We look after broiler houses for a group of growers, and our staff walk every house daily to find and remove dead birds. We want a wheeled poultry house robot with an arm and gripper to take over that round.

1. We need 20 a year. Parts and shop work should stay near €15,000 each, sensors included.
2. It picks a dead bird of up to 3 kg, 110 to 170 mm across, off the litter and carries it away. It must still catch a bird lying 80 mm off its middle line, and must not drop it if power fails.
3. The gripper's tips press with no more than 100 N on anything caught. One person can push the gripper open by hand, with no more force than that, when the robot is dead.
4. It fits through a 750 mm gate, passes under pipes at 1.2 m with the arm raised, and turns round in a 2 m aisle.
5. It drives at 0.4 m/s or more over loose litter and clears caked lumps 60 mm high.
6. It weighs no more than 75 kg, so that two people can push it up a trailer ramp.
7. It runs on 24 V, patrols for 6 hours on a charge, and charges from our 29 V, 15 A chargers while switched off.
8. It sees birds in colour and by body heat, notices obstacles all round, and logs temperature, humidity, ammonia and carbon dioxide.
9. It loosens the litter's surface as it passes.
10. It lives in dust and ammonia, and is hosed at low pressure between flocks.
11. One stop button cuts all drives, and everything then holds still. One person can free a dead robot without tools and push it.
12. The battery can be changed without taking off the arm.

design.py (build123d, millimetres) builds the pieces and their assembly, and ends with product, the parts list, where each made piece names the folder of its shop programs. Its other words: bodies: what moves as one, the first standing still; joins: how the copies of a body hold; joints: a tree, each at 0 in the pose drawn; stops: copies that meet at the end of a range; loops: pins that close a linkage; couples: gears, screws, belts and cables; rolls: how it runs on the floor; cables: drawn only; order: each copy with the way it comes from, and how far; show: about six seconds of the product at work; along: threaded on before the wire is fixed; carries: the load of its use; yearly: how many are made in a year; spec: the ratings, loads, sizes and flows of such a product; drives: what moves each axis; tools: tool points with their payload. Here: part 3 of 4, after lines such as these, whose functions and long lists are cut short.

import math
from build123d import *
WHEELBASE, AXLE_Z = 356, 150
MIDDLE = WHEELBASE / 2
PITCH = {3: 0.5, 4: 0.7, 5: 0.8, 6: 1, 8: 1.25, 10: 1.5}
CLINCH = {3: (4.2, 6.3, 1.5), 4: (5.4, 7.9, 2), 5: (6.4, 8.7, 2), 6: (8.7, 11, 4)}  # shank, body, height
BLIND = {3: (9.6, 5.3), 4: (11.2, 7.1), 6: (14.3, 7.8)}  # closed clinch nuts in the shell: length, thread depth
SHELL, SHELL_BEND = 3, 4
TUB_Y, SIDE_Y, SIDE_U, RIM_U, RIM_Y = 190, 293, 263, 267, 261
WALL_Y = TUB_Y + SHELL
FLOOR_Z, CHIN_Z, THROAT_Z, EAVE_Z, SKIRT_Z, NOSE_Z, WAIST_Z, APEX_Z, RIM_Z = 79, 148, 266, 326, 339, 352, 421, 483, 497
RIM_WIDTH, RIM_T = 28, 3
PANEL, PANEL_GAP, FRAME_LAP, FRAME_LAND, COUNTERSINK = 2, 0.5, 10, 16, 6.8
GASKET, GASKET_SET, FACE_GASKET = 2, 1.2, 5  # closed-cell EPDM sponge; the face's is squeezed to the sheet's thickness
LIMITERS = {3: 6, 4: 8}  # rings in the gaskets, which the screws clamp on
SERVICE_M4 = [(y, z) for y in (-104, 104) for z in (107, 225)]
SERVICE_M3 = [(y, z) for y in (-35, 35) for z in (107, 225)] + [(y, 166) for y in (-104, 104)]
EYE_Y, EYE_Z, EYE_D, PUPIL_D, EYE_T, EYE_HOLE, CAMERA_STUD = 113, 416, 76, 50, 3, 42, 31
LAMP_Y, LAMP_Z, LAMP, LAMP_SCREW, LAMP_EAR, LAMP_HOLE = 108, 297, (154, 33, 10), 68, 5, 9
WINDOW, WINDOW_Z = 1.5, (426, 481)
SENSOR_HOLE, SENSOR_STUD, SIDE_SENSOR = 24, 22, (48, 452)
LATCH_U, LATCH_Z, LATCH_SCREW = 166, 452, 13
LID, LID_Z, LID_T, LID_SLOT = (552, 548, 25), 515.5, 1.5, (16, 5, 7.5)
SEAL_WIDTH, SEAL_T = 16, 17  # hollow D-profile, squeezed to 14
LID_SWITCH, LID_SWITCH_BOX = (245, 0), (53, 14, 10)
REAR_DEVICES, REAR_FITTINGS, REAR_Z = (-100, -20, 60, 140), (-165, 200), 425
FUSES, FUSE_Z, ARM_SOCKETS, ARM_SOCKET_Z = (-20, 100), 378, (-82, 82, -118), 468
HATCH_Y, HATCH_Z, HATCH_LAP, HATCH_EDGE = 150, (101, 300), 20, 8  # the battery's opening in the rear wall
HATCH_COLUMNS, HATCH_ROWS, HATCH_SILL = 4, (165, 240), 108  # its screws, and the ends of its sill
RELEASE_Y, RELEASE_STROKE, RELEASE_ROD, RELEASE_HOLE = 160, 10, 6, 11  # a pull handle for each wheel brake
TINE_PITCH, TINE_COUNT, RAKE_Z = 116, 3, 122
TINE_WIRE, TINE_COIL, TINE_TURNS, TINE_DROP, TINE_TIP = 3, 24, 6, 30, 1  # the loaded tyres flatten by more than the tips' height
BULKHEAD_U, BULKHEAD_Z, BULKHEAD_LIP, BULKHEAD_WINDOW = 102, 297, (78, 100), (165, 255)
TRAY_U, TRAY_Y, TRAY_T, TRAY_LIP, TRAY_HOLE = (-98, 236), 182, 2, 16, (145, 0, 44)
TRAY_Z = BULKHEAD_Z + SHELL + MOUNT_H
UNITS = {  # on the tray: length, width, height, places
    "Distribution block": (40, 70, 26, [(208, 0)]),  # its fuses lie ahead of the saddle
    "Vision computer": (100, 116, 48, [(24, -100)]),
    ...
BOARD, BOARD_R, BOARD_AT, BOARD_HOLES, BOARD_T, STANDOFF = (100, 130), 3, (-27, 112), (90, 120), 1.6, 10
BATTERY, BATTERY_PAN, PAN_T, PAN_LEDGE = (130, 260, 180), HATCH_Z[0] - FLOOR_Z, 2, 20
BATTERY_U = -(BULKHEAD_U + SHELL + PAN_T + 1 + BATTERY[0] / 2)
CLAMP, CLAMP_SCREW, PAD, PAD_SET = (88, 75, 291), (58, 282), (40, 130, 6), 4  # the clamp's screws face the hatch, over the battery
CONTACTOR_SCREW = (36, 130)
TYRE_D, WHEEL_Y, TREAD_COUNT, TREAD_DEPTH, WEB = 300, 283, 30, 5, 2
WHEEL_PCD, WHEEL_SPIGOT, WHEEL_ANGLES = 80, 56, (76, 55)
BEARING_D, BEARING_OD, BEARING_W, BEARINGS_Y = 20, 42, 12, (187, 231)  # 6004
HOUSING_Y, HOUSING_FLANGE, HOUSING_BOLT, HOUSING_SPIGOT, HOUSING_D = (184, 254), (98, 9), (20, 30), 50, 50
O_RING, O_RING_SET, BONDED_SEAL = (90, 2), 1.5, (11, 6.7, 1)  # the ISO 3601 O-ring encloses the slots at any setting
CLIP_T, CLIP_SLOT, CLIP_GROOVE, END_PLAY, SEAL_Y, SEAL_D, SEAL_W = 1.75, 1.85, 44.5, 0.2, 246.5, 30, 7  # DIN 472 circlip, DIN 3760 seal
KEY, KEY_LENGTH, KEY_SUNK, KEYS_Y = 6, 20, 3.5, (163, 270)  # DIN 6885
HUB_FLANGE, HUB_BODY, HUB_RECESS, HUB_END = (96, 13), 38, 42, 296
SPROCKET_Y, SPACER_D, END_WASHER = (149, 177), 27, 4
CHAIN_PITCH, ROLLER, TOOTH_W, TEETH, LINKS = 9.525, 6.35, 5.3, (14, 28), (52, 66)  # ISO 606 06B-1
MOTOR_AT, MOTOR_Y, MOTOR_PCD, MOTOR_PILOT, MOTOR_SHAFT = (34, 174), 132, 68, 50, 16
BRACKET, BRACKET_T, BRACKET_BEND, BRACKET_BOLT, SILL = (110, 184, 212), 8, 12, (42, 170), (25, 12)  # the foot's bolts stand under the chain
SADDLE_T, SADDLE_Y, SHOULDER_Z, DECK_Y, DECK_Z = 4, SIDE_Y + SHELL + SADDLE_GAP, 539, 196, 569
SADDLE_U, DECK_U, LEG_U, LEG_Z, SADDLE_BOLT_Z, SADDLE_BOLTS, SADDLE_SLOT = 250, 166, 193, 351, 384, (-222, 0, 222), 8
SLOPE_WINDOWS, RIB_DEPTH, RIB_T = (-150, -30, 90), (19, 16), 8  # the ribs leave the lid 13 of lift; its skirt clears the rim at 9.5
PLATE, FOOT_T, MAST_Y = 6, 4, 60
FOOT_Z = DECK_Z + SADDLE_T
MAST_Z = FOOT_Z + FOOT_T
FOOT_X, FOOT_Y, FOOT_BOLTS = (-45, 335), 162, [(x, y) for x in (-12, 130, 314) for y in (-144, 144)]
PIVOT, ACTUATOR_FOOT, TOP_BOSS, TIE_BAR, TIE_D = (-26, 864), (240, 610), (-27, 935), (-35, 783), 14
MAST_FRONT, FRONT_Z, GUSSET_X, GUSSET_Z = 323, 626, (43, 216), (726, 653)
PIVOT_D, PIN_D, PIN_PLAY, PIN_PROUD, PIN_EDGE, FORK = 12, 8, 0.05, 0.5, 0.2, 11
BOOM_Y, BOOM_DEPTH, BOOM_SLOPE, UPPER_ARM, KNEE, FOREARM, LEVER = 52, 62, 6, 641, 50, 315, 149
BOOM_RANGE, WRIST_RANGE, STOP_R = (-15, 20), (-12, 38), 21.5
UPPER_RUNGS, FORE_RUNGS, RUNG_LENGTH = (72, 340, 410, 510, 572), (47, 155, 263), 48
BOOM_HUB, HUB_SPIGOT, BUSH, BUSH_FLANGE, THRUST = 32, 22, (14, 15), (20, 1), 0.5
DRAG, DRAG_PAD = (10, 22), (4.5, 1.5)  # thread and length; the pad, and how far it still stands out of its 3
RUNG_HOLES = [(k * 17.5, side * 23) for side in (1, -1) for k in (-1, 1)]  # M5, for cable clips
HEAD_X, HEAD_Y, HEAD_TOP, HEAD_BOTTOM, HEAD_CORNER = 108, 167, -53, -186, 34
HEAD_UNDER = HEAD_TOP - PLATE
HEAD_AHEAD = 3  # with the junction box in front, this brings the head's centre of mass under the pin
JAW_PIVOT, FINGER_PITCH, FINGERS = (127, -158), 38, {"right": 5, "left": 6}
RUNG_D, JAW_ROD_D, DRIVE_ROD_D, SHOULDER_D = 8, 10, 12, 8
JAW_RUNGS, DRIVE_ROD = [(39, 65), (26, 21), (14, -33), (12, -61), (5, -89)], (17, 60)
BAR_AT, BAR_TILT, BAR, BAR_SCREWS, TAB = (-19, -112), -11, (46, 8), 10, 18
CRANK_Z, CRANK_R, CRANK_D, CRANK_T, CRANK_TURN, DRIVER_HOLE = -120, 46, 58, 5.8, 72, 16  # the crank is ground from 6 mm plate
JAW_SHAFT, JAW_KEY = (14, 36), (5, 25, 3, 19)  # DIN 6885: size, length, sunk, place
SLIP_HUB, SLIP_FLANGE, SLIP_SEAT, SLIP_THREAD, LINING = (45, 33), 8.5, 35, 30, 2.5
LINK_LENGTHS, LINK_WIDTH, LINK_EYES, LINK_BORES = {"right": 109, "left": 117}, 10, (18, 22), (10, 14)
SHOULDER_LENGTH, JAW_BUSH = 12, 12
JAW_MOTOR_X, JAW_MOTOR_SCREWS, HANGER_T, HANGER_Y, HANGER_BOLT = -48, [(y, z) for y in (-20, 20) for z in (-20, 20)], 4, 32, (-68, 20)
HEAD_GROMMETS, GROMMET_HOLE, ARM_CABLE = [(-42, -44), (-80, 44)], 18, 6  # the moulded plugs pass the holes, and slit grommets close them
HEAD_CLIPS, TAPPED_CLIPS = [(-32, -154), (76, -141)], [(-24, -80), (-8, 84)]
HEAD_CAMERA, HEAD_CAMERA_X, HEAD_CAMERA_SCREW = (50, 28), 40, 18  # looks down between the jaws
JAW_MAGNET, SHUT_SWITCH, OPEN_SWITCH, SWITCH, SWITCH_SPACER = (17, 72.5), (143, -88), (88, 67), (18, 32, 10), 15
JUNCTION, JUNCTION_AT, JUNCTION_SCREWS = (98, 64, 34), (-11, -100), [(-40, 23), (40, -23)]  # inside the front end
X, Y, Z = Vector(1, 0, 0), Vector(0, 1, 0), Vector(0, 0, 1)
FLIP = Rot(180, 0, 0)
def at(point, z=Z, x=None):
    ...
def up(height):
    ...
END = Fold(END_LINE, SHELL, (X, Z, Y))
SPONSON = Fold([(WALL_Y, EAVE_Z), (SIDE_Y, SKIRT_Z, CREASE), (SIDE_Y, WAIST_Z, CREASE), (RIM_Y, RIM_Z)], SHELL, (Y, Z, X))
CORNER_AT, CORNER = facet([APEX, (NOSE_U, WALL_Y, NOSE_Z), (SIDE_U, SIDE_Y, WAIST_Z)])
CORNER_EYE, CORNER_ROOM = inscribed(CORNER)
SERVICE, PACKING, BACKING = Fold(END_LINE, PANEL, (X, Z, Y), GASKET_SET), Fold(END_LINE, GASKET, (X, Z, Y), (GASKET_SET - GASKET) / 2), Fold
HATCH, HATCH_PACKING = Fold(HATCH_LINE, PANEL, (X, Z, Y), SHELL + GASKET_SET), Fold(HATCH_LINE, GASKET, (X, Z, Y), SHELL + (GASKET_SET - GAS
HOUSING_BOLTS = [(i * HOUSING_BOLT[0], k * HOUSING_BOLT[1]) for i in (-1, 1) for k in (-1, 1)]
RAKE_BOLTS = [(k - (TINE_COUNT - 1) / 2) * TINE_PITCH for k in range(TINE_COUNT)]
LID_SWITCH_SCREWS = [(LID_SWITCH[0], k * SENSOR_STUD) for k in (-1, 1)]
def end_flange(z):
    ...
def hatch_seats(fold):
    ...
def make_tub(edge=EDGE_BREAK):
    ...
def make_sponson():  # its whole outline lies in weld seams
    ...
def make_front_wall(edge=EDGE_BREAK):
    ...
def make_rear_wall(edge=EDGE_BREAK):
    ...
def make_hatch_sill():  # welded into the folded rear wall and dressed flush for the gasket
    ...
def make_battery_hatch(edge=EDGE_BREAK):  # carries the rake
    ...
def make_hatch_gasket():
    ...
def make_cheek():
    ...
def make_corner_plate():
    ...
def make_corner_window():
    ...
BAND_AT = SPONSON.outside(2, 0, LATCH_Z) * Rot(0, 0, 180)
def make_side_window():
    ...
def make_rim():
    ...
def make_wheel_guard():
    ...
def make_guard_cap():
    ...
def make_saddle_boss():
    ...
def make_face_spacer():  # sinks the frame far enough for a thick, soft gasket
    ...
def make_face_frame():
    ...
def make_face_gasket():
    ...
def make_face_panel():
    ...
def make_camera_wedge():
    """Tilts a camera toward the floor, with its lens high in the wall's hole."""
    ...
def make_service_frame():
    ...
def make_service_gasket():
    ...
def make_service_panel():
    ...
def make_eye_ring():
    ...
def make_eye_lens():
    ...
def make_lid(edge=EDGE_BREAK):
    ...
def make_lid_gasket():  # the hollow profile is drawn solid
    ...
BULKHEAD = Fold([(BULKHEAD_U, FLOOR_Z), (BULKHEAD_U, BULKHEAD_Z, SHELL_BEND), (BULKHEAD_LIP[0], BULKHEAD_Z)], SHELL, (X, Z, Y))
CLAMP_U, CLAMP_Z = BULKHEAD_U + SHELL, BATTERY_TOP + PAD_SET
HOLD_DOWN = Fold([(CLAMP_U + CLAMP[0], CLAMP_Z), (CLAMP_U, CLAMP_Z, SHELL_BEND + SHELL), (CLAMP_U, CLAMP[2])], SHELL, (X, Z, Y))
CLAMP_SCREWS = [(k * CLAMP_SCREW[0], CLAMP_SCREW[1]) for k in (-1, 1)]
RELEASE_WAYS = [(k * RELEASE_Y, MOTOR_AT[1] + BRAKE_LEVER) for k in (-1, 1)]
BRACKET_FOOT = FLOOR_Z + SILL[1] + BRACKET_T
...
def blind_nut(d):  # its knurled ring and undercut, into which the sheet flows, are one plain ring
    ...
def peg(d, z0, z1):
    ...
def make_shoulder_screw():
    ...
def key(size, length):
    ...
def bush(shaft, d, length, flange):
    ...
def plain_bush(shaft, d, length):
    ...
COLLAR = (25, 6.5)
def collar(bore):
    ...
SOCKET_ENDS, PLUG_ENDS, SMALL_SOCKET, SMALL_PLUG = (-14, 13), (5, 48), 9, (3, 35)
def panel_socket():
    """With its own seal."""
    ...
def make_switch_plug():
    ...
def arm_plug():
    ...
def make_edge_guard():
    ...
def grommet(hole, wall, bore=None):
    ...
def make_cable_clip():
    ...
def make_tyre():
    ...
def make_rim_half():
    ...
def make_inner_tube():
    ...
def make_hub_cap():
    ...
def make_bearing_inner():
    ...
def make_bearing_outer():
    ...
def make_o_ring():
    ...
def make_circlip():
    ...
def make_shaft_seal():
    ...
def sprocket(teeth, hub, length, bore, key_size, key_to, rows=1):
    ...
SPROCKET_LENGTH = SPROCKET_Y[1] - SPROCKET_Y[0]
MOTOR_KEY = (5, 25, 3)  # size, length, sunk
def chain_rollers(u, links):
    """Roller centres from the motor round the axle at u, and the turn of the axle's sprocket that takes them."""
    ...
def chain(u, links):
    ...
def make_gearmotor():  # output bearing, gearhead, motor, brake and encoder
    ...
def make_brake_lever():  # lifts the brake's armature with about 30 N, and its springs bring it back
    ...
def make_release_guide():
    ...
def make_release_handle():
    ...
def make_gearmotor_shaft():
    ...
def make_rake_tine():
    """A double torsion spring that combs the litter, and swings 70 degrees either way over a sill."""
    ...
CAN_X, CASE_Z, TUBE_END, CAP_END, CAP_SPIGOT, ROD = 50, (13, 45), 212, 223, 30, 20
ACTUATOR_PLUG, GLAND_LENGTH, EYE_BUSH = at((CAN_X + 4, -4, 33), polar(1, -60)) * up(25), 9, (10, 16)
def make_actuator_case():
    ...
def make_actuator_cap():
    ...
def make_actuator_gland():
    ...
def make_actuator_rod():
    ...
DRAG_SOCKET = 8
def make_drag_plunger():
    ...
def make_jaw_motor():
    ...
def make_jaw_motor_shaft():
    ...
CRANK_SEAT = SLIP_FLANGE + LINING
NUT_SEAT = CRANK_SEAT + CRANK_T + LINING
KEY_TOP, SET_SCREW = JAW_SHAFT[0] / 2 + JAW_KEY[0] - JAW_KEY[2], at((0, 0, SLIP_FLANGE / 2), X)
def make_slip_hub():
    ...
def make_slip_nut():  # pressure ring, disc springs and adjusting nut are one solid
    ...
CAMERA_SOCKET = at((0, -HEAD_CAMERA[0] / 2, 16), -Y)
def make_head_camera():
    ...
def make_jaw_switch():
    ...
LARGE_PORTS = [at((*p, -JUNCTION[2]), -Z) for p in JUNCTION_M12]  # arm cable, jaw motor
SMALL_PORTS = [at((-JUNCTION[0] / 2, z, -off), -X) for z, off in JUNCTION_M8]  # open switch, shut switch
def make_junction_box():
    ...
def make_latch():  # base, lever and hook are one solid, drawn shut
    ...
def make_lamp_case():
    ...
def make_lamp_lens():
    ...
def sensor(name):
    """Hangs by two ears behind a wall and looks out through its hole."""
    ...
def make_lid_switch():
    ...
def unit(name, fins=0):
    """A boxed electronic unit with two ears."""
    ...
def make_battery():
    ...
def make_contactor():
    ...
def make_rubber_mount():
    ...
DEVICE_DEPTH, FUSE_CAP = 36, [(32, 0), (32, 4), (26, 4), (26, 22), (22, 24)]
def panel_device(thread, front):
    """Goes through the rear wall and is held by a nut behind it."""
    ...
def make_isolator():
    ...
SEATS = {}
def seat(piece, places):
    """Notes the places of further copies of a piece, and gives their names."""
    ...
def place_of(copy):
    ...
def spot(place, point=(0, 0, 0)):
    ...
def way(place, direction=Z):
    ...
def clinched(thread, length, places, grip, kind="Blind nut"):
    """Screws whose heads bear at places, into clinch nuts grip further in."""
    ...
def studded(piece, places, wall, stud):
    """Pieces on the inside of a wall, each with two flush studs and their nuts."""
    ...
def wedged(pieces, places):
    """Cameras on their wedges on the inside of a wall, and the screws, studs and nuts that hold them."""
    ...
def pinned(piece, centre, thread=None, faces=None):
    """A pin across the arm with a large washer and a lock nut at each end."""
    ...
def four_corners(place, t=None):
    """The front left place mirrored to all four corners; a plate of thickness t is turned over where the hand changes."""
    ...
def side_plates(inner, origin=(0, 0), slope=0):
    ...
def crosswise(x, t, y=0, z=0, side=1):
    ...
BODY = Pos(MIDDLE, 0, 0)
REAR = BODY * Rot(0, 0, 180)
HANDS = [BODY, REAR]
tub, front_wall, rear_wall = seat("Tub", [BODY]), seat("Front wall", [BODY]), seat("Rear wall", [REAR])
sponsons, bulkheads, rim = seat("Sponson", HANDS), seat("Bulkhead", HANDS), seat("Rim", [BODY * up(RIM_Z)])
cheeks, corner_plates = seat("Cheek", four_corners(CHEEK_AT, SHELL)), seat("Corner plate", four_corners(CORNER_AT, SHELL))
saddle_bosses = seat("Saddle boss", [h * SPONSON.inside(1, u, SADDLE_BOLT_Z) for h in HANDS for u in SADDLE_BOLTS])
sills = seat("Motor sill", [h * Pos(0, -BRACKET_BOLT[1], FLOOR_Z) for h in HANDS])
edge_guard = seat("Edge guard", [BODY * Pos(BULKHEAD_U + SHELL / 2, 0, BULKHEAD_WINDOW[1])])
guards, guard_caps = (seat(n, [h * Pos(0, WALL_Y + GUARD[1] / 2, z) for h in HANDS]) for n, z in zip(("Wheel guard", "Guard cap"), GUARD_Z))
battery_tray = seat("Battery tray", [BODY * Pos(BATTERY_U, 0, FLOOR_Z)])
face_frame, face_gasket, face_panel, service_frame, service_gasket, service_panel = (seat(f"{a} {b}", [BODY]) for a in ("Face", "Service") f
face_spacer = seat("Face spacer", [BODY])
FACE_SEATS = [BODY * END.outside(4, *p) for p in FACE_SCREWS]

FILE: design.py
face_screws, face_limiters = seat("Countersunk screw M3x12", FACE_SEATS), seat("Face limiter", [p * up(-2 * SHELL) for p in FACE_SEATS])
face_nuts = seat("Blind nut M3", [p * up(-3 * SHELL) * FLIP for p in FACE_SEATS])
PANEL_GRIP = PANEL + GASKET_SET + SHELL
service_screws, service_nuts = (a + b for a, b in zip(*(clinched(d, 10, [BODY * SERVICE.outside(end_flange(z), y, z) for y, z in places], PANEL_GRIP) for d, places in ((3, SERVICE_M3), (4, SERVICE_M4)))))
service_limiters = [seat(f"Limiter {c.split()[1][:2]}", [place_of(c) * up(-PANEL - GASKET_SET)])[0] for c in service_screws]
EYES = [BODY * END.outside(4, y, EYE_Z) for y in (-EYE_Y, EYE_Y)]
eye_rings, eye_lenses = seat("Eye ring", EYES), seat("Eye lens", EYES[:1]) + seat("Thermal window", EYES[1:])
cameras, camera_screws, eye_wedges, camera_studs, camera_nuts = wedged(("Depth camera", "Thermal camera"), [p * up(-SHELL) * Rot(0, 180, 0) for p in EYES])
lidars, lidar_studs, lidar_nuts = studded("Lidar", four_corners(CORNER_AT * Pos(*CORNER_EYE) * FLIP), SHELL, SENSOR_STUD)
side_cameras, side_screws, side_wedges, side_studs, side_nuts = wedged(["Infrared camera"] * 2, [h * SPONSON.inside(2, *SIDE_SENSOR) for h in HANDS])
lid_switch, switch_screws = seat("Lid switch", [BODY * at((*LID_SWITCH, RIM_Z), -Z, Y)]), seat("Countersunk screw M3x8", [BODY * Pos(*p, RIM_Z + RIM_T) for p in LID_SWITCH_SCREWS])
corner_windows, side_windows = seat("Corner window", four_corners(CORNER_AT * up(SHELL), WINDOW)), seat("Side window", [h * BAND_AT for h in HANDS])
LAMPS = [BODY * END.outside(2, y, LAMP_Z) for y in (-LAMP_Y, LAMP_Y)]
lamps, lamp_lenses = seat("Lamp case", LAMPS), seat("Lamp lens", [p * up(LAMP[2]) for p in LAMPS])
lamp_screws, lamp_nuts = clinched(4, 12, [p * Pos(k * LAMP_SCREW, 0, LAMP_EAR) for p in LAMPS for k in (-1, 1)], LAMP_EAR + SHELL)
lamp_grommets = seat("Lamp grommet", LAMPS)
lid, lid_gasket = seat("Lid", [BODY * up(LID_Z) * FLIP]), seat("Lid gasket", [BODY * up(LID_Z - LID_T - SEAL_T)])
lid_magnet = seat("Lid magnet", [BODY * at((*LID_SWITCH, LID_Z - LID_T), -Z)])
OUTLETS = [REAR * END.outside(4, y, ARM_SOCKET_Z) for y in ARM_SOCKETS]
arm_sockets, arm_plugs = ([seat(f"{a} {b}", [p])[0] for a, p in zip(("Actuator", "Gripper", "Camera"), OUTLETS)] for b in ("socket", "plug"))
socket_nuts = seat("Thin nut M16", [p * up(-SHELL) * FLIP for p in OUTLETS])
LATCHES = [h * BAND_AT * Pos(u, 0) for h in HANDS for u in (-LATCH_U, LATCH_U)]
latches = seat("Latch", LATCHES)
latch_screws, latch_nuts = clinched(3, 8, [p * Pos(k * LATCH_SCREW, 0, 1.5) for p in LATCHES for k in (-1, 1)], 1.5 + SHELL)
rake = seat("Rake tine", [REAR * Pos(0, y) for y in RAKE_BOLTS])
rake_washers = seat("Large washer M6", [REAR * HATCH.outside(0, y, RAKE_Z) * up(TINE_WIRE) for y in RAKE_BOLTS])
rake_screws, rake_nuts = clinched(6, 12, [place_of(c) * up(LARGE_WASHERS[6][2]) for c in rake_washers], LARGE_WASHERS[6][2] + TINE_WIRE + PANEL)
hatch, hatch_gasket, hatch_sill = (seat(n, [REAR]) for n in ("Battery hatch", "Hatch gasket", "Hatch sill"))
hatch_bolts, hatch_nuts = clinched(4, 12, [REAR * p for p in hatch_seats(HATCH)], PANEL_GRIP)
sill_nuts, wall_nuts = ([c for c in hatch_nuts if (abs(spot(place_of(c)).Y) < HATCH_SILL and spot(place_of(c)).Z < HATCH_Z[0]) == low] for low in (True, False))
hatch_limiters = seat("Limiter M4", [place_of(c) * up(-PANEL - GASKET_SET) for c in hatch_bolts])
REAR_SEATS = {n: REAR * END.outside(4, y, REAR_Z) for n, y in zip(("Isolator", "Stop button", "Charge socket", "Air probe", "Antenna", "Vent"), REAR_DEVICES + REAR_FITTINGS)}
REAR_SEATS |= {n: REAR * END.outside(4, y, FUSE_Z) for n, y in zip(("Fuse holder", "Charge fuse holder"), FUSES)}
isolator = seat("Isolator", [REAR_SEATS["Isolator"] * up(-SHELL)])
devices = [seat(n, [p])[0] for n, p in list(REAR_SEATS.items())[1:]]
device_nuts = seat("Panel nut M22", [REAR_SEATS["Isolator"]]) + [seat("Thin nut M16" if c.startswith(("Antenna", "Vent")) else "Panel nut M22", [place_of(c) * up(-SHELL) * FLIP])[0] for c in devices]

battery = seat("Battery", [BODY * Pos(BATTERY_U, 0, FLOOR_Z + PAN_T)])
battery_clamp, battery_pad = seat("Battery clamp", [REAR]), seat("Battery pad", [REAR * Pos(CLAMP_U + CLAMP[0] - PAD[0] / 2 - 2, 0, CLAMP_Z - PAD[2])])
clamp_screws, clamp_nuts = clinched(5, 10, [REAR * HOLD_DOWN.outside(1, *p) for p in CLAMP_SCREWS], 2 * SHELL, "Clinch nut")
CONTACTOR_AT = BODY * BULKHEAD.outside(0, 0, CONTACTOR_SCREW[1])
contactor = seat("Contactor", [CONTACTOR_AT])
contactor_screws, contactor_nuts = clinched(4, 10, [CONTACTOR_AT * Pos(k * CONTACTOR_SCREW[0], 0, 3) for k in (-1, 1)], 3 + SHELL, "Clinch nut")
mounts = seat("Rubber mount", [BODY * Pos(*p, BULKHEAD_Z + SHELL) for p in MOUNTS])
mount_nuts = seat("Clinch nut M4", [BODY * at((*p, BULKHEAD_Z), -Z) for p in MOUNTS])
SHELF = BODY * up(TRAY_Z + TRAY_T)
tray, tray_screws = seat("Electronics tray", [BODY * up(TRAY_Z)]), seat("Screw M4x8", [SHELF * Pos(*p) for p in MOUNTS])
tray_grommet = seat("Tray grommet", [SHELF * Pos(*TRAY_HOLE[:2])])
units = [c for n, row in UNITS.items() for c in seat(n, [SHELF * Pos(*p) for p in row[3]])]
unit_screws, unit_nuts = clinched(4, 8, [SHELF * Pos(*p, 2) for p in UNIT_SCREWS], 2 + TRAY_T, "Clinch nut")
BOARD_PLACE = BODY * Pos(*BOARD_AT, TRAY_Z + STANDOFF)
board, standoffs = seat("Control board", [BOARD_PLACE]), seat("Standoff M3x10", [BOARD_PLACE * Pos(*p, -STANDOFF) for p in BOARD_SCREWS])
board_screws = seat("Screw M3x8", [BOARD_PLACE * Pos(*p, BOARD_T) for p in BOARD_SCREWS])

def axle_unit(side, u, links, outer, angle):
    """One stub axle with all that sits on it; the outer of the two chains has its sprocket turned round."""
    step = 360 / TEETH[1]
    turn = chain_rollers(u, links)[1]
    fixed = side * Pos(u, AXLE_Z)
    turning = fixed * Rot(0, 0, turn + step * round((angle - turn) / step))
    wheel, ends = turning * up(WHEEL_Y), (turning * up(SPROCKET_Y[0]) * FLIP, turning * up(HUB_SEAT))
    flange = [fixed * Pos(*p, WALL_Y + HOUSING_FLANGE[1]) for p in HOUSING_BOLTS]
    return {
        "place": fixed, "housing": seat("Bearing housing", [fixed]), "outer rings": seat("Bearing outer ring", [fixed * up(y) for y in BEARINGS_Y]),
        "circlip": seat("Circlip", [fixed * up(GROOVE_Y)]), "O-ring": seat("O-ring", [fixed * up(WALL_Y + O_RING_SET / 2)]), "seal": seat("Shaft seal", [fixed * up(SEAL_Y)]),
        "screw seals": seat("Bonded seal M6", flange), "housing screws": seat("Cap screw M6x20", [p * up(BONDED_SEAL[2]) for p in flange]),
        "nut plate": seat("Nut plate", [fixed * up(TUB_Y - SHELL)]), "nuts": seat("Clinch nut M6", [fixed * Pos(*p, TUB_Y - SHELL) * FLIP for p in HOUSING_BOLTS]),
        "chain": seat("Short chain" if outer else "Long chain", [side * up(SPROCKET_Y[1] - TOOTH_W / 2 if outer else SPROCKET_Y[0] + TOOTH_W / 2)]),
        "axle": seat("Axle", [turning]), "inner rings": seat("Bearing inner ring", [turning * up(y) for y in BEARINGS_Y]),
        "keys": seat("Key 6x6x20", [turning * at((BEARING_D / 2 - KEY_SUNK, 0, y), X, Z) for y in KEYS_Y]),
        "hub": seat("Wheel hub", [turning]), "cap": seat("Hub cap", [turning * up(HUB_END)]), "spacer": seat("Axle spacer", [turning * up(SPROCKET_Y[1])]),
        "sprocket": seat("Axle sprocket", [turning * (up(SPROCKET_Y[1]) * FLIP if outer else up(SPROCKET_Y[0]))]),
        "washers": seat("End washer M8", list(ends)), "end screws": seat("Screw M8x20", [p * up(END_WASHER) for p in ends]),
        "wheel": seat("Tyre", [wheel]) + seat("Inner tube", [wheel]) + seat("Rim half", [wheel, wheel * FLIP * Rot(0, 0, -90)]),
        "wheel washers": seat("Washer M8", [wheel * Pos(*p, WEB) for p in WHEEL_BOLTS]), "wheel screws": seat("Cap screw M8x18", [wheel * Pos(*p, WEB + WASHERS[8][2]) for p in WHEEL_BOLTS]),
    }


def motor_unit(hand, side):
    face = side * Pos(*MOTOR_AT, MOTOR_Y)
    ends, foot = [side * Pos(*MOTOR_AT, y) for y in SPROCKET_Y], hand * Pos(MOTOR_AT[0], 0)
    bolts = [foot * Pos(k * BRACKET_BOLT[0], -BRACKET_BOLT[1], BRACKET_FOOT) for k in (-1, 1)]
    across = RELEASE_Y * way(side).Y  # the brake is at the motor's far end, and its handle on that side
    release = REAR * END.outside(4, across, FUSE_Z)
    return {
        "lever": seat("Brake lever", [face]), "release": release, "guide": seat("Release guide", [release]), "handle": seat("Release handle", [release]),
        "guide nut": seat("Thin nut M16", [release * up(-SHELL) * FLIP]), "grommet": seat("Release grommet", [REAR * BULKHEAD.outside(0, across, RELEASE_WAYS[0][1])]),
        "place": face, "bracket": seat("Motor bracket", [foot]), "foot washers": seat("Washer M8", bolts), "bolts": seat("Cap screw M8x20", [p * up(WASHERS[8][2]) for p in bolts]),
        "case": seat("Gearmotor", [face]),
        "screws": seat("Screw M6x16", [face * Pos(*p, BRACKET_T) for p in MOTOR_SCREWS]),
        "shaft": seat("Gearmotor shaft", [face]), "key": seat("Key 5x5x25", [ends[0] * at((MOTOR_SHAFT / 2 - MOTOR_KEY[2], 0, SPROCKET_LENGTH / 2), X, Z)]),
        "pinion": seat("Motor sprocket", ends[:1]), "washer": seat("End washer M5", ends[1:]), "end screw": seat("Screw M5x12", [ends[1] * up(2.5)]),
    }


RIGHT, LEFT = (h * at((0, 0, 0), -Y, X) for h in HANDS)
AXLES = {
    "right front": axle_unit(RIGHT, MIDDLE, LINKS[0], True, WHEEL_ANGLES[0]), "right rear": axle_unit(RIGHT, -MIDDLE, LINKS[1], False, WHEEL_ANGLES[1]),
    "left rear": axle_unit(LEFT, MIDDLE, LINKS[0], True, WHEEL_ANGLES[0]), "left front": axle_unit(LEFT, -MIDDLE, LINKS[1], False, WHEEL_ANGLES[1]),
}
MOTORS = {"right": motor_unit(BODY, RIGHT), "left": motor_unit(REAR, LEFT)}

saddle = seat("Saddle", [BODY])
ribs = seat("Arch rib", [BODY * crosswise(u, RIB_T) for u in (DECK_U - RIB_T / 2, RIB_T / 2 - SADDLE_U)])
SADDLE_SEATS = [BODY * SADDLE.outside(k, u, SADDLE_BOLT_Z) for k in (0, 4) for u in SADDLE_BOLTS]
saddle_washers, saddle_screws = seat("Washer M8", SADDLE_SEATS), seat("Cap screw M8x20", [p * up(WASHERS[8][2]) for p in SADDLE_SEATS])
saddle_shims = seat("Saddle shim", [h * SPONSON.outside(1, u, SADDLE_BOLT_Z) for h in HANDS for u in SADDLE_BOLTS])
mast_foot, mast_plates = seat("Mast foot", [up(FOOT_Z)]), seat("Mast plate", side_plates(MAST_Y))
mast_webs = seat("Mast web", [crosswise(GUSSET_X[0], PLATE)]) + seat("Mast front", [crosswise(MAST_FRONT - PLATE / 2, PLATE)])
gussets = [c for n, x in zip(("Tall gusset", "Short gusset"), GUSSET_X) for c in seat(n, [crosswise(x, PLATE, k * (MAST_Y + PLATE), MAST_Z, k) for k in (-1, 1)])]
top_bosses, mast_bosses, boom_bosses = (seat(n, [at((x, k * FORK, z), Y * k) for k in (-1, 1)]) for n, (x, z) in (("Top boss", TOP_BOSS), ("Mast boss", ACTUATOR_FOOT), ("Boom boss", ROD_EYE)))
tie_bar = seat("Tie bar", [at((TIE_BAR[0], 0, TIE_BAR[1]), Y)])
foot_screws, deck_pads = seat("Screw M8x20", [Pos(*p, MAST_Z) for p in FOOT_BOLTS]), seat("Deck pad", [at((*p, DECK_Z), -Z) for p in FOOT_BOLTS])

BOOM = at((PIVOT[0], 0, PIVOT[1]), -Y, X) * Rot(0, 0, -BOOM_SLOPE)
boom_plates = seat("Boom plate", side_plates(BOOM_Y, PIVOT, BOOM_SLOPE))
boom_rungs = seat("Boom rung", [BOOM * p * Rot(-90, 0, 0) * up(-PLATE / 2) for p in [Pos(s, 0) for s in UPPER_RUNGS] + [Pos(*on_forearm(s)) * Rot(0, 0, -KNEE) for s in FORE_RUNGS]])
BOOM_CLIPS = {
    k: [place_of(boom_rungs[rung]) * Pos(*RUNG_HOLES[hole + 1 - k]) * FLIP * Rot(0, 0, 90 - 90 * k) for rung, hole in ((0, 1), (1, 0), (3, 0), (6, 0))] for k in (1, -1)
}
boom_clips = seat("Cable clip", BOOM_CLIPS[1] + BOOM_CLIPS[-1])
boom_clip_screws = seat("Screw M5x6", [place_of(c) * up(1) for c in boom_clips])
WRIST_AXIS = at((WRIST[0], 0, WRIST[1]), -Y, X)
boom_hubs = seat("Boom hub", [BOOM]) + seat("Wrist hub", [WRIST_AXIS])
drag = [seat(n, [WRIST_AXIS * at(((PIN_PLAY - PIVOT_D) / 2, 0, 0), -X)])[0] for n in ("Drag plunger", "Drag pad")]
BUSH_SEATS = [at((x, k * (BOOM_Y + PLATE), z), Y * k) for x, z in (PIVOT, WRIST) for k in (-1, 1)]
boom_bushes, thrust_washers = seat("Pivot bush", BUSH_SEATS), seat("Thrust washer", [p * up(BUSH_FLANGE[1] + 0.25) for p in BUSH_SEATS])  # shims, chosen to suit the fork
pivot_pin, wrist_pin = pinned("Pivot pin", PIVOT), pinned("Wrist pin", WRIST, PIN_D, (-WRIST_PIN[2][1], MAST_Y + PLATE))
foot_pin, rod_pin = pinned("Cross pin", ACTUATOR_FOOT), pinned("Rod pin", ROD_EYE)
stop_pin = pinned("Cross pin", (WRIST[0], WRIST[1] - STOP_R))  # one pin through both lugs
THRUST_LINE = Vector(ROD_EYE[0] - ACTUATOR_FOOT[0], 0, ROD_EYE[1] - ACTUATOR_FOOT[1]).normalized()
ACTUATOR = at((ACTUATOR_FOOT[0], 0, ACTUATOR_FOOT[1]), THRUST_LINE, Y.cross(THRUST_LINE))
actuator, actuator_rod = seat("Actuator case", [ACTUATOR]) + seat("Actuator cap", [ACTUATOR]) + seat("Actuator gland", [ACTUATOR * ACTUATOR_PLUG]), seat("Actuator rod", [ACTUATOR])
eye_bush = seat("Eye bush", [at((ROD_EYE[0], -EYE_BUSH[1] / 2, ROD_EYE[1]), Y)])

HEAD = Pos(WRIST[0] + HEAD_AHEAD, 0, WRIST[1])
HEAD_ENDS = [HEAD * at((k * HEAD_X, 0, 0), X * k, Y * k) for k in (1, -1)]
head_top, head_ends = seat("Head top", [HEAD * up(HEAD_UNDER)]), seat("Head end", HEAD_ENDS)
lugs = [seat(n, [p])[0] for n, p in zip(("Wrist lug", "Left wrist lug"), side_plates(MAST_Y, WRIST))]
noses = seat("Nose", [p * up(PLATE) for p in HEAD_ENDS])
BOX = HEAD_ENDS[0] * Pos(*JUNCTION_AT)
junction, junction_screws = seat("Junction box", [BOX]), seat("Screw M4x12", [HEAD_ENDS[0] * Pos(*p, PLATE) for p in JUNCTION_HOLES])
box_plugs = [seat(n, [BOX * p])[0] for n, p in zip(("Gripper plug", "Motor plug", "Switch plug", "Switch plug"), LARGE_PORTS + SMALL_PORTS)]
hanger = seat("Motor hanger", [HEAD])
hanger_screws, hanger_nuts = clinched(5, 14, [HEAD * Pos(HANGER_BOLT[0], k * HANGER_BOLT[1], HEAD_TOP) for k in (-1, 1)], PLATE + HANGER_T, "Clinch nut")
JAW_MOTOR = HEAD * at((JAW_MOTOR_X, 0, CRANK_Z), X, Y)
SLIP_AT = JAW_MOTOR * up(HANGER_T + 2)
CRANK_AT = SLIP_AT * up(CRANK_SEAT)
jaw_motor, jaw_shaft = seat("Jaw motor", [JAW_MOTOR]), seat("Jaw motor shaft", [JAW_MOTOR])
jaw_motor_screws = seat("Screw M4x10", [JAW_MOTOR * Pos(*p, HANGER_T) for p in JAW_MOTOR_SCREWS])
crank, set_screw = seat("Crank", [CRANK_AT]), seat("Set screw M4x12", [SLIP_AT * SET_SCREW * up(KEY_TOP + 12)])
slip_hub, slip_nut, linings = seat("Slip hub", [SLIP_AT]), seat("Slip nut", [SLIP_AT * up(NUT_SEAT)]), seat("Slip lining", [CRANK_AT * up(z) for z in (-LINING, CRANK_T)])
crank_key = seat("Stainless key 5x5x25", [JAW_MOTOR * at((JAW_SHAFT[0] / 2 - JAW_KEY[2], 0, JAW_KEY[3]), X, Z)])
SWITCHES = [HEAD * at((*OPEN_SWITCH, HEAD_UNDER - SWITCH_SPACER), -Z, -Y), HEAD_ENDS[1] * at((*SHUT_SWITCH, 0), -Z, X)]
jaw_switches, switch_spacer = seat("Jaw switch", SWITCHES), seat("Switch spacer", [SWITCHES[0] * up(-SWITCH_SPACER)])
jaw_switch_screws = seat("Cap screw M5x30", [HEAD * Pos(*OPEN_SWITCH, HEAD_TOP)]) + seat("Screw M5x14", [HEAD_ENDS[1] * Pos(*SHUT_SWITCH, PLATE)])
CLIPS = [HEAD * at((*p, HEAD_UNDER), -Z, X) for p in HEAD_CLIPS + TAPPED_CLIPS]
head_clips, clip_nuts = seat("Cable clip", CLIPS), seat("Lock nut M5", [p * up(1) for p in CLIPS[:2]])
clip_screws = seat("Screw M5x16", [HEAD * Pos(*p, HEAD_TOP) for p in HEAD_CLIPS]) + seat("Screw M5x6", [p * up(1) for p in CLIPS[2:]])
CAMERA_AT = HEAD * at((HEAD_CAMERA_X, 0, HEAD_UNDER), -Z, X)
head_camera, head_camera_screws = seat("Head camera", [CAMERA_AT]), seat("Screw M5x12", [HEAD * Pos(*p, HEAD_TOP) for p in HEAD_CAMERA_SCREWS])
camera_plug, head_grommets = seat("Camera plug", [CAMERA_AT * CAMERA_SOCKET]), seat("Head grommet", [HEAD * Pos(*p, HEAD_TOP) for p in HEAD_GROMMETS])


def jaw_unit(side, k):
    """A jaw in its own frame: outward, up, and along its pivot rod."""
    place, name, half = HEAD * at((0, k * JAW_PIVOT[0], JAW_PIVOT[1]), X * k, Y * k), side.capitalize(), span(side) / 2
    faces = [place * up(end * (half + PLATE)) * (FLIP if end < 0 else Pos()) for end in (-1, 1)]

    def on_faces(points):
        return [f * Pos(a, end * b) for f, end in zip(faces, (-1, 1)) for a, b in points]

    crank_pin, rod_seat = CRANK_AT * Pos(*CRANK_PINS[side], CRANK_T), place * up(-HEAD_X - PLATE) * FLIP
    inner_eye = spot(crank_pin, (0, 0, (SHOULDER_LENGTH - PLATE) / 2))
    eyes = [inner_eye, Vector(inner_eye.X, k * DRIVE_AT[0], WRIST[1] + DRIVE_AT[1])]
    link = at(eyes[0], X, eyes[1] - eyes[0])
    return {
        "place": place, "eyes": eyes, "frames": seat("Jaw frame", [place * up(z - PLATE / 2) for z in stations(side)[::FINGERS[side] - 1]]),
        "fingers": seat("Finger", [place * up(z - PLATE / 2) for z in stations(side)[1:-1]]),
        "bar": seat(f"{name} finger bar", [place * BAR_PLACE * Rot(-90, 0, 0) * up(-BAR[1] / 2)]),
        "rungs": seat(f"{name} rung", [place * Pos(*p) for p in JAW_RUNGS]), "drive rod": seat(f"{name} drive rod", [place * Pos(*DRIVE_ROD)]),
        "screws": seat("Screw M4x16", on_faces(JAW_RUNGS + BAR_HOLES)) + seat("Screw M5x16", on_faces([DRIVE_ROD])),
        "bushes": seat("Jaw bush", faces), "link collars": seat("Collar 12", [at(eyes[1] + X * d, X) for d in (-0.2 - COLLAR[1], PLATE + 0.2)]),
        "link": seat(f"{name} jaw link", [link]), "crank pin": seat("Shoulder screw", [crank_pin]),
        "link bushes": seat("Link bush 8", [link]) + seat("Link bush 12", [link * Pos(LINK_LENGTHS[side], 0)]),
        "magnet": seat("Jaw magnet", [place * (at((*JAW_MAGNET, half), -Z) if k > 0 else Pos(*JAW_MAGNET, half + PLATE))]),
        "pivot rod": seat("Jaw pivot rod", [place]), "collars": seat("Collar 10", [f * up(BUSH_FLANGE[1] + 0.2) for f in faces]),
        "pivot washer": seat("Large washer M5", [rod_seat]), "pivot screw": seat("Screw M5x12", [rod_seat * up(LARGE_WASHERS[5][2])]),
    }


JAWS = {side: jaw_unit(side, k) for side, k in SIDES.items()}


def copies(piece, shape):
    return [place * shape for place in SEATS[piece]]


if __name__ == "__main__":
    assembly = Compound(children=[
        *copies("Tub", make_tub()),  # Tub
        *copies("Sponson", make_sponson()),  # Sponson
        *copies("Front wall", make_front_wall()),  # Front wall
        *copies("Rear wall", make_rear_wall()),  # Rear wall
        *copies("Hatch sill", make_hatch_sill()),  # Hatch sill
        *copies("Cheek", make_cheek()),  # Cheek
        *copies("Corner plate", make_corner_plate()),  # Corner plate
        *copies("Rim", make_rim()),  # Rim
        *copies("Wheel guard", make_wheel_guard()),  # Wheel guard
        *copies("Guard cap", make_guard_cap()),  # Guard cap
        *copies("Saddle boss", make_saddle_boss()),  # Saddle boss
        *copies("Motor sill", make_motor_sill()),  # Motor sill
        *copies("Deck pad", make_deck_pad()),  # Deck pad
        *copies("Edge guard", make_edge_guard()),  # Edge guard
        *copies("Bulkhead", make_bulkhead()),  # Bulkhead
        *copies("Battery tray", make_battery_tray()),  # Battery tray
        *copies("Face spacer", make_face_spacer()),  # Face spacer
        *copies("Face frame", make_face_frame()),  # Face frame
        *copies("Face gasket", make_face_gasket()),  # Face gasket
        *copies("Face panel", make_face_panel()),  # Face panel
        *copies("Service frame", make_service_frame()),  # Service frame
        *copies("Service gasket", make_service_gasket()),  # Service gasket
        *copies("Service panel", make_service_panel()),  # Service panel
        *copies("Battery hatch", make_battery_hatch()),  # Battery hatch
        *copies("Hatch gasket", make_hatch_gasket()),  # Hatch gasket
        *copies("Eye ring", make_eye_ring()),  # Eye ring
        *copies("Eye lens", make_eye_lens()),  # Eye lens
        *copies("Corner window", make_corner_window()),  # Corner window
        *copies("Side window", make_side_window()),  # Side window
        *copies("Lid", make_lid()),  # Lid
        *copies("Lid gasket", make_lid_gasket()),  # Lid gasket
        *copies("Camera wedge", make_camera_wedge()),  # Camera wedge
        *copies("Battery clamp", make_battery_clamp()),  # Battery clamp
        *copies("Battery pad", make_battery_pad()),  # Battery pad
        *copies("Electronics tray", make_electronics_tray()),  # Electronics tray
        *copies("Control board", make_control_board()),  # Control board
        *copies("Motor bracket", make_motor_bracket()),  # Motor bracket
        *copies("Bearing housing", make_bearing_housing()),  # Bearing housing
        *copies("Nut plate", make_nut_plate()),  # Nut plate
        *copies("Axle", make_axle()),  # Axle
        *copies("Wheel hub", make_wheel_hub()),  # Wheel hub
        *copies("Axle spacer", make_axle_spacer()),  # Axle spacer
        *copies("Saddle", make_saddle()),  # Saddle
        *copies("Arch rib", make_arch_rib()),  # Arch rib
        *copies("Mast foot", make_mast_foot()),  # Mast foot
        *copies("Mast plate", make_mast_plate()),  # Mast plate
        *copies("Mast web", make_mast_web()),  # Mast web
        *copies("Mast front", make_mast_front()),  # Mast front
        *copies("Tall gusset", make_tall_gusset()),  # Tall gusset
        *copies("Short gusset", make_short_gusset()),  # Short gusset
        *copies("Top boss", make_top_boss()),  # Top boss
        *copies("Mast boss", make_mast_boss()),  # Mast boss
        *copies("Tie bar", make_tie_bar()),  # Tie bar
        *copies("Pivot pin", make_pivot_pin()),  # Pivot pin
        *copies("Wrist pin", make_wrist_pin()),  # Wrist pin
        *copies("Cross pin", make_cross_pin()),  # Cross pin
        *copies("Rod pin", make_rod_pin()),  # Rod pin
        *copies("Boom plate", make_boom_plate()),  # Boom plate
        *copies("Boom rung", make_boom_rung()),  # Boom rung
        *copies("Boom hub", make_boom_hub()),  # Boom hub
        *copies("Wrist hub", make_wrist_hub()),  # Wrist hub
        *copies("Boom boss", make_boom_boss()),  # Boom boss
        *copies("Head top", make_head_top()),  # Head top
        *copies("Head end", make_head_end()),  # Head end
        *copies("Wrist lug", make_wrist_lug()),  # Wrist lug
        *copies("Left wrist lug", make_left_wrist_lug()),  # Left wrist lug
        *copies("Nose", make_nose()),  # Nose
        *copies("Motor hanger", make_motor_hanger()),  # Motor hanger
        *copies("Crank", make_crank()),  # Crank
        *copies("Right jaw link", make_right_jaw_link()),  # Right jaw link
        *copies("Left jaw link", make_left_jaw_link()),  # Left jaw link
        *copies("Jaw frame", make_jaw_frame()),  # Jaw frame
        *copies("Finger", make_finger()),  # Finger
        *copies("Right finger bar", make_right_finger_bar()),  # Right finger bar
        *copies("Left finger bar", make_left_finger_bar()),  # Left finger bar
        *copies("Right rung", make_right_rung()),  # Right rung
        *copies("Left rung", make_left_rung()),  # Left rung
        *copies("Right drive rod", make_right_drive_rod()),  # Right drive rod
        *copies("Left drive rod", make_left_drive_rod()),  # Left drive rod
        *copies("Jaw pivot rod", make_jaw_pivot_rod()),  # Jaw pivot rod
        *copies("Tyre", make_tyre()),  # Tyre
        *copies("Rim half", make_rim_half()),  # Rim half
        *copies("Inner tube", make_inner_tube()),  # Inner tube
        *copies("Hub cap", make_hub_cap()),  # Hub cap
        *copies("Circlip", make_circlip()),  # Circlip
        *copies("Shaft seal", make_shaft_seal()),  # Shaft seal
        *copies("Gearmotor", make_gearmotor()),  # Gearmotor
        *copies("Gearmotor shaft", make_gearmotor_shaft()),  # Gearmotor shaft
        *copies("Brake lever", make_brake_lever()),  # Brake lever
        *copies("Release guide", make_release_guide()),  # Release guide
        *copies("Release handle", make_release_handle()),  # Release handle
        *copies("Actuator case", make_actuator_case()),  # Actuator case
        *copies("Actuator cap", make_actuator_cap()),  # Actuator cap
        *copies("Actuator gland", make_actuator_gland()),  # Actuator gland
        *copies("Actuator rod", make_actuator_rod()),  # Actuator rod
        *copies("Jaw motor", make_jaw_motor()),  # Jaw motor
        *copies("Jaw motor shaft", make_jaw_motor_shaft()),  # Jaw motor shaft
        *copies("Slip hub", make_slip_hub()),  # Slip hub
        *copies("Slip nut", make_slip_nut()),  # Slip nut
        *copies("Slip lining", ring(SLIP_HUB[0], SLIP_SEAT, LINING)),  # Slip lining
        *copies("Head camera", make_head_camera()),  # Head camera
        *copies("Jaw switch", make_jaw_switch()),  # Jaw switch
        *copies("Junction box", make_junction_box()),  # Junction box
        *copies("Rake tine", make_rake_tine()),  # Rake tine
        *copies("Saddle shim", make_saddle_shim()),  # Saddle shim
        *copies("Latch", make_latch()),  # Latch
        *copies("Lamp case", make_lamp_case()),  # Lamp case
        *copies("Lamp lens", make_lamp_lens()),  # Lamp lens
        *copies("Battery", make_battery()),  # Battery
        *copies("Contactor", make_contactor()),  # Contactor
        *copies("Rubber mount", make_rubber_mount()),  # Rubber mount
        *copies("Isolator", make_isolator()),  # Isolator
        *copies("Shoulder screw", make_shoulder_screw()),  # Shoulder screw
        *copies("Cable clip", make_cable_clip()),  # Cable clip
        *copies("Bearing inner ring", make_bearing_inner()),  # Bearing inner ring
        *copies("Bearing outer ring", make_bearing_outer()),  # Bearing outer ring
        *copies("O-ring", make_o_ring()),  # O-ring
        *copies("Actuator socket", panel_socket()),  # Actuator socket
        *copies("Gripper socket", panel_socket()),  # Gripper socket
        *copies("Camera socket", panel_socket()),  # Camera socket
        *copies("Actuator plug", arm_plug()),  # Actuator plug
        *copies("Gripper plug", arm_plug()),  # Gripper plug
        *copies("Camera plug", arm_plug()),  # Camera plug
        *copies("Motor plug", arm_plug()),  # Motor plug
        *copies("Switch plug", make_switch_plug()),  # Switch plug
        *copies("Collar 10", collar(JAW_ROD_D)),  # Collar 10
        *copies("Collar 12", collar(DRIVE_ROD_D)),  # Collar 12
        *copies("Link bush 8", plain_bush(SHOULDER_D, LINK_BORES[0], PLATE)),  # Link bush 8
        *copies("Link bush 12", plain_bush(DRIVE_ROD_D, LINK_BORES[1], PLATE)),  # Link bush 12

        *copies("Jaw magnet", peg(10, 0, 5)),  # Jaw magnet
        *copies("Switch spacer", ring(10, 5.3, SWITCH_SPACER)),  # Switch spacer
        *copies("Stainless key 5x5x25", key(*JAW_KEY[:2])),  # Stainless key 5x5x25
        *copies("Lamp grommet", grommet(LAMP_HOLE, SHELL)),  # Lamp grommet
        *copies("Face limiter", ring(LIMITERS[3], 3.2, SHELL)),  # Face limiter
        *copies("Limiter M3", ring(LIMITERS[3], 3.1, GASKET_SET)),  # Limiter M3
        *copies("Limiter M4", ring(LIMITERS[4], 4.1, GASKET_SET)),  # Limiter M4
        *copies("Blind nut M3", blind_nut(3)),  # Blind nut M3
        *copies("Blind nut M4", blind_nut(4)),  # Blind nut M4
        *copies("Blind nut M6", blind_nut(6)),  # Blind nut M6
        *copies("Axle sprocket", sprocket(TEETH[1], 42, SPROCKET_LENGTH, BEARING_D, KEY, KEYWAY_TO)),  # Axle sprocket
        *copies("Motor sprocket", sprocket(TEETH[0], 31, SPROCKET_LENGTH, MOTOR_SHAFT, MOTOR_KEY[0], 10.3, rows=2)),  # Motor sprocket
        *copies("Short chain", chain(MIDDLE, LINKS[0])),  # Short chain
        *copies("Long chain", chain(-MIDDLE, LINKS[1])),  # Long chain
        *copies("Key 6x6x20", key(KEY, KEY_LENGTH)),  # Key 6x6x20
        *copies("Key 5x5x25", key(*MOTOR_KEY[:2])),  # Key 5x5x25
        *copies("End washer M8", ring(30, 8.4, END_WASHER)),  # End washer M8
        *copies("End washer M5", ring(20, 5.3, 2.5)),  # End washer M5
        *copies("Pivot bush", bush(PIVOT_D, *BUSH, BUSH_FLANGE[0])),  # Pivot bush
        *copies("Jaw bush", bush(JAW_ROD_D, JAW_BUSH, PLATE, 18)),  # Jaw bush
        *copies("Eye bush", ring(EYE_BUSH[0] + 0.02, PIN_D + 0.02, EYE_BUSH[1])),  # Eye bush
        *copies("Thrust washer", ring(18, PIVOT_D + 0.1, THRUST)),  # Thrust washer
        *copies("Drag plunger", make_drag_plunger()),  # Drag plunger
        *copies("Drag pad", peg(DRAG_PAD[0], 0, DRAG_SOCKET)),  # Drag pad
        *copies("Bonded seal M6", ring(*BONDED_SEAL)),  # Bonded seal M6
        *copies("Thermal window", make_eye_lens()),  # Thermal window
        *copies("Depth camera", sensor("Depth camera")),  # Depth camera
        *copies("Thermal camera", sensor("Thermal camera")),  # Thermal camera
        *copies("Lidar", sensor("Lidar")),  # Lidar
        *copies("Infrared camera", sensor("Infrared camera")),  # Infrared camera
        *copies("Lid switch", make_lid_switch()),  # Lid switch
        *copies("Lid magnet", peg(10, 0, 10)),  # Lid magnet
        *copies("Stop button", panel_device(22, [(30, 0), (30, 6), (18, 6), (18, 16), (40, 16), (40, 24), (30, 30)])),  # Stop button
        *copies("Charge socket", panel_device(22, [(30, 0), (30, 4), (26, 4), (26, 14)])),  # Charge socket
        *copies("Air probe", panel_device(22, [(28, 0), (28, 4), (18, 4), (18, 28), (14, 30)])),  # Air probe
        *copies("Antenna", panel_device(16, [(44, 0), (44, 8), (36, 16)])),  # Antenna
        *copies("Vent", panel_device(16, [(24, 0), (24, 8), (20, 10)])),  # Vent
        *copies("Fuse holder", panel_device(22, FUSE_CAP)),  # Fuse holder
        *copies("Charge fuse holder", panel_device(22, FUSE_CAP)),  # Charge fuse holder
        *copies("Distribution block", unit("Distribution block")),  # Distribution block
        *copies("Vision computer", unit("Vision computer", 7)),  # Vision computer
        *copies("Inertial unit", unit("Inertial unit")),  # Inertial unit
        *copies("Converter 12 V", unit("Converter 12 V", 4)),  # Converter 12 V
        *copies("Sensor hub", unit("Sensor hub")),  # Sensor hub
        *copies("Wheel driver", unit("Wheel driver", 5)),  # Wheel driver
        *copies("Tray grommet", grommet(TRAY_HOLE[2], TRAY_T)),  # Tray grommet
        *copies("Head grommet", grommet(GROMMET_HOLE, PLATE, ARM_CABLE)),  # Head grommet
        *copies("Release grommet", grommet(RELEASE_HOLE, SHELL)),  # Release grommet
        *copies("Countersunk screw M3x8", countersunk_screw(8)),  # Countersunk screw M3x8
        *copies("Countersunk screw M3x12", countersunk_screw(12)),  # Countersunk screw M3x12
        *copies("Tapping screw 2.9x9.5", make_tapping_screw()),  # Tapping screw 2.9x9.5
        *copies("Screw M3x8", screw(3, 8)),  # Screw M3x8
        *copies("Screw M3x10", screw(3, 10)),  # Screw M3x10
        *copies("Screw M4x8", screw(4, 8)),  # Screw M4x8
        *copies("Screw M4x10", screw(4, 10)),  # Screw M4x10
        *copies("Screw M4x12", screw(4, 12)),  # Screw M4x12
        *copies("Screw M4x16", screw(4, 16)),  # Screw M4x16
        *copies("Screw M5x6", screw(5, 6)),  # Screw M5x6
        *copies("Screw M5x10", screw(5, 10)),  # Screw M5x10
        *copies("Screw M5x12", screw(5, 12)),  # Screw M5x12
        *copies("Screw M5x14", screw(5, 14)),  # Screw M5x14
        *copies("Screw M5x16", screw(5, 16)),  # Screw M5x16
        *copies("Screw M6x12", screw(6, 12)),  # Screw M6x12
        *copies("Screw M6x16", screw(6, 16)),  # Screw M6x16
        *copies("Screw M8x20", screw(8, 20)),  # Screw M8x20
        *copies("Cap screw M6x20", screw(6, 20, "ISO4762")),  # Cap screw M6x20
        *copies("Cap screw M8x18", screw(8, 18, "ISO4762")),  # Cap screw M8x18
        *copies("Cap screw M8x20", screw(8, 20, "ISO4762")),  # Cap screw M8x20
        *copies("Cap screw M5x30", screw(5, 30, "ISO4762")),  # Cap screw M5x30
        *copies("Set screw M4x12", peg(4, -12, 0)),  # Set screw M4x12
        *copies("Stud M3x10", peg(3, 0, 10)),  # Stud M3x10
        *copies("Standoff M3x10", ring(CLINCH[3][0], 3, STANDOFF)),  # Standoff M3x10
        *copies("Clinch nut M4", clinch_nut(4)),  # Clinch nut M4
        *copies("Clinch nut M5", clinch_nut(5)),  # Clinch nut M5
        *copies("Clinch nut M6", clinch_nut(6)),  # Clinch nut M6
        *copies("Lock nut M3", nut(3)),  # Lock nut M3
        *copies("Lock nut M5", nut(5)),  # Lock nut M5
        *copies("Lock nut M8", nut(8)),  # Lock nut M8
        *copies("Thin nut M16", nut(16)),  # Thin nut M16
        *copies("Panel nut M22", nut(22)),  # Panel nut M22
        *copies("Washer M8", ring(*WASHERS[8])),  # Washer M8
        *copies("Large washer M5", ring(*LARGE_WASHERS[5])),  # Large washer M5
        *copies("Large washer M6", ring(*LARGE_WASHERS[6])),  # Large washer M6
        *copies("Large washer M8", ring(*LARGE_WASHERS[8])),  # Large washer M8
    ])


# ---------------------------------------------------------------- pieces

YELLOW, PALE, STEEL, BLACK = "#e6c95a paint", "#efdf8a paint", "stainless steel", "black plastic"
SHEET, BAR_STOCK, STAINLESS = "aluminium 5052-H32", "aluminium 6061-T6", "stainless steel 303"


def made(material, finish, names):
    return {n: {"folder": n.lower().replace(" ", "_"), "material": material, "finish": finish} for n in names.split(", ")}


def bought(name, finish, grams=None, **more):
    return {"bought": name, "finish": finish, **({"grams": grams} if grams else {}), **more}


def thread(male, d, start, end, pitch=None):
    return {"male": male, "d": d, "pitch": pitch or PITCH[d], "from": list(start), "to": list(end)}


def panel_thread(d):
    return [thread(True, d, (0, 0, 0), (0, 0, -16), 1.5)]


def socket_threads(places, d=12):
    start, end = (4, SOCKET_ENDS[1]) if d == 12 else (2, SMALL_SOCKET)
    return [thread(True, d, spot(p, (0, 0, start)), spot(p, (0, 0, end)), 1) for p in places]


WHEEL = "pneumatic wheel 4.10/3.50-5, block tread, split steel rim, 4 bolts on 80"
GEARMOTOR = "brushless gear motor 24 V 150 W 3000 rpm, planetary gearbox 50:1 with taper roller output for 3200 N radial, encoder, and spring brake with monitored hand release"
RELEASE = "Bowden control cable 5 mm with T-handle, stroke 10, turn to lock, sealed M16 panel guide"
LIFTER = "linear actuator 24 V 3 A, 2000 N, stroke 100, 12 mm/s, self-locking lead screw, end switches and potentiometer, IP65"
CAP_THREAD = CAP_SPIGOT, (0, 0, TUBE_END), (0, 0, TUBE_END - 8), 1.5
WORM_MOTOR = "worm gear motor 24 V 26 W, 4 rpm, 15 N m, self-locking, stainless keyed shaft 14 with lip seal, absolute output encoder, lead with plug, IP67"
TORQUE_LIMITER = "friction torque limiter 45 x 33 with disc springs, 4 to 20 N m, set to 13, bore 14 with keyway, seat 35, rustproof"
PLUNGER = "spring plunger M10 x 22, stainless with acetal pin, stroke 3, 30 to 70 N, with thread lock"
ARM_POLES = {"Actuator": "5-pole 60 V 4 A", "Gripper": "8-pole 30 V 2 A", "Camera": "X-coded, four shielded pairs, Cat 6A"}
LED_LAMP = "LED lamp 24 V 6 W, 12 LEDs, IP67"
STANDARD = {"Screw": "ISO7380", "Cap screw": "ISO4762", "Set screw": "ISO4026", "Lock nut": "ISO10511", "Washer": "ISO7089", "Clinch nut": "CLINCH", "Stud": "STUD", "Standoff": "STANDOFF",
            "Countersunk screw": "ISO10642", "Tapping screw": "TAPPING"}
# Screws in tapped holes and clinch nuts go in with medium thread locker.
PIECES = {
    **made(SHEET, YELLOW, "Tub, Sponson, Front wall, Rear wall, Hatch sill, Cheek, Corner plate, Rim, Guard cap, Bulkhead, Battery tray, Face spacer, Face frame, Face panel, Service frame, Service panel, Battery hatch"),
    **made("aluminium 6063-T6", YELLOW, "Wheel guard"), **made(BAR_STOCK, YELLOW, "Saddle boss, Motor sill"), **made(SHEET, "#d6d3d6 paint", "Lid"),
    **made("foam", "black foam", "Face gasket, Service gasket, Hatch gasket, Battery pad"),
    **made("acrylic", "white plastic", "Eye ring"), **made("acrylic", "#24252b plastic", "Eye lens, Corner window, Side window"),  # smoked, for the sensors behind
    **made("FR4", "green plastic", "Control board"),
    **made(SHEET, "aluminium", "Battery clamp, Electronics tray, Motor bracket, Nut plate"), **made(SHEET, "black paint", "Motor hanger"),
    **made(BAR_STOCK, "aluminium", "Bearing housing, Axle spacer"), **made("steel C45", "blackened steel", "Axle"), **made(BAR_STOCK, "black anodised aluminium", "Wheel hub, Right jaw link, Left jaw link"),
    **made("stainless steel 304", STEEL, "Crank"),
    **made(SHEET, PALE, "Saddle, Arch rib, Mast foot"),
    **made(BAR_STOCK, PALE, "Deck pad, Mast plate, Mast web, Mast front, Tall gusset, Short gusset, Top boss, Mast boss, Tie bar, Boom plate, Boom rung, Boom hub, Wrist hub, Boom boss"),
    **made(BAR_STOCK, PALE, "Head top, Head end, Wrist lug, Left wrist lug, Jaw frame, Finger, Right finger bar, Left finger bar, Right rung, Left rung"),
    **made(STAINLESS, STEEL, "Pivot pin, Wrist pin, Right drive rod, Left drive rod, Jaw pivot rod"), **made("alloy steel 42CrMo4", "zinc steel", "Cross pin, Rod pin"),
    **made("PA12", "#e2590c paint", "Nose"), **made("PA12", BLACK, "Camera wedge"),
    "Tyre": bought(WHEEL, "black rubber", 950, material="rubber NR"), "Inner tube": bought(WHEEL, "black rubber", 150, material="rubber"), "Rim half": bought(WHEEL, "#a3161c paint", 280, material="steel DC01"),
    "Lid gasket": bought("self-adhesive hollow D-profile seal 16 x 17, EPDM, cut to length and joined", "black rubber", 150, material="rubber EPDM"),
    "Hub cap": bought("domed soft plug 42, ribbed", BLACK, 5, material="TPE"),
    "Bearing inner ring": bought("BEARING 6004", "steel"), "Bearing outer ring": bought("BEARING 6004", "steel"),
    "Circlip": bought("circlip DIN 472 42 x 1.75", "blackened steel", 5, material="spring steel", flexible=True),
    "Shaft seal": bought("shaft seal DIN 3760 30 x 42 x 7 NBR", "black rubber", 10, material="rubber NBR"),
    "O-ring": bought("ORING 90x2", "black rubber", material="rubber NBR"), "Edge guard": bought("edge guard for 3 mm sheet, 80 long", "black rubber", 4, material="rubber EPDM"),
    **{f"Limiter M{d}": bought(f"support ring DIN 988 {d} x {across} x 1.2", STEEL, d * d / 45, material="stainless steel 304") for d, across in LIMITERS.items()},
    **{f"Blind nut M{d}": bought(f"blind self-clinching nut M{d}, closed end", STEEL, d * d / 8, material="stainless steel 304", threads=[thread(False, d, (0, 0, -0.9), (0, 0, depth - 0.9))]) for d, (_, depth) in BLIND.items()},
    **{f"Large washer M{d}": bought(f"large washer ISO 7093 M{d}", STEEL, round(across ** 2 * t / 185, 1), material="stainless steel 304") for d, (across, _, t) in LARGE_WASHERS.items()},
    "Face limiter": bought("spacer sleeve 3.2 x 6 x 3", STEEL, 0.5, material="stainless steel 304"), "Saddle shim": bought("slotted shim for M8, 24 x 36 x 1", STEEL, 5, material="stainless steel 304"),
    "Bonded seal M6": bought("bonded seal 6.7 x 11 x 1, stainless with NBR lip", STEEL, 0.4, material="stainless steel 304"),
    "Rake tine": bought("double torsion spring tine, stainless spring wire 3, 2 x 6 turns of 24, rounded tips", STEEL, 66, material="stainless spring steel 301", flexible=True),
    "Stainless key 5x5x25": bought("parallel key DIN 6885 A 5 x 5 x 25, stainless", STEEL, 5, material="stainless steel 316"),
    "Key 6x6x20": bought("parallel key DIN 6885 A 6 x 6 x 20", "steel", 5, material="steel C45"), "Key 5x5x25": bought("parallel key DIN 6885 A 5 x 5 x 25", "steel", 5, material="steel C45"),
    "End washer M8": bought("shaft end washer 8.4 x 30 x 4", STEEL, 20, material="stainless steel 304"), "End washer M5": bought("shaft end washer 5.3 x 20 x 2.5", STEEL, 6, material="stainless steel 304"),
    "Axle sprocket": bought("sprocket 06B-1, 28 teeth, hardened, 28 long, bore 20 with keyway", "blackened steel", 385, material="steel C45"),
    "Motor sprocket": bought("double sprocket for two single chains 06B-1, 14 teeth, hardened, 28 long, bore 16 with keyway", "blackened steel", 165, material="steel C45"),
    "Short chain": bought("roller chain 06B-1, 52 links", "steel", 200, material="steel C45"), "Long chain": bought("roller chain 06B-1, 66 links", "steel", 258, material="steel C45"),
    "Gearmotor": bought(GEARMOTOR, "dark grey paint", 3050, threads=[thread(False, 6, (*p, 0), (*p, -12)) for p in MOTOR_SCREWS]),
    "Gearmotor shaft": bought(GEARMOTOR, "steel", 110, material="steel C45", threads=[thread(False, 5, (0, 0, SPROCKET_Y[1] - MOTOR_Y - 0.5), (0, 0, SPROCKET_Y[1] - MOTOR_Y - 13))]),
    "Brake lever": bought(GEARMOTOR, "zinc steel", 35, material="mild steel S235"),
    "Release guide": bought(RELEASE, "nickel", 35, threads=panel_thread(16)), "Release handle": bought(RELEASE, "red plastic", 20),
    "Actuator case": bought(LIFTER, "aluminium", 1250, threads=[thread(False, 10, spot(ACTUATOR_PLUG), spot(ACTUATOR_PLUG, (0, 0, -6))), thread(False, *CAP_THREAD)]),
    "Actuator cap": bought(LIFTER, BLACK, 20, threads=[thread(True, *CAP_THREAD)]),
    "Actuator gland": bought(LIFTER, BLACK, 3, threads=[thread(True, 10, (0, 0, 0), (0, 0, -6))]), "Actuator rod": bought(LIFTER, STEEL, 230),
    "Pivot bush": bought("flanged polymer bush 12 x 14 x 16, bore E10 when fitted", "dark grey plastic", 1.2, material="acetal (POM)"), "Jaw bush": bought("flanged polymer bush 10 x 12 x 7, bore E10 when fitted", "dark grey plastic", 0.5, material="acetal (POM)"),
    **{f"Link bush {bore}": bought(f"polymer bush {bore} x {d} x 6, bore E10 when fitted", "dark grey plastic", 0.3, material="acetal (POM)") for bore, d in zip((SHOULDER_D, DRIVE_ROD_D), LINK_BORES)},
    "Drag plunger": bought(PLUNGER, STEEL, 9, threads=[thread(True, DRAG[0], (0, 0, DRAG_PAD[1]), (0, 0, DRAG_PAD[1] + DRAG[1]))]), "Drag pad": bought(PLUNGER, "white plastic", 0.2, material="acetal (POM)"),
    "Slip hub": bought(TORQUE_LIMITER, STEEL, 220, threads=[thread(True, SLIP_THREAD, (0, 0, NUT_SEAT - 1), (0, 0, SLIP_HUB[1]), 1.5), thread(False, 4, *(spot(SET_SCREW, (0, 0, r)) for r in (KEY_TOP, SLIP_HUB[0] / 2)))]),
    "Slip nut": bought(TORQUE_LIMITER, STEEL, 60, threads=[thread(False, SLIP_THREAD, (0, 0, 0), (0, 0, SLIP_HUB[1] - NUT_SEAT), 1.5)]),
    "Slip lining": bought(TORQUE_LIMITER, "dark grey plastic", 3, material="phenolic laminate"),
    "Eye bush": bought(LIFTER, "bronze", 3, material="sintered bronze"),
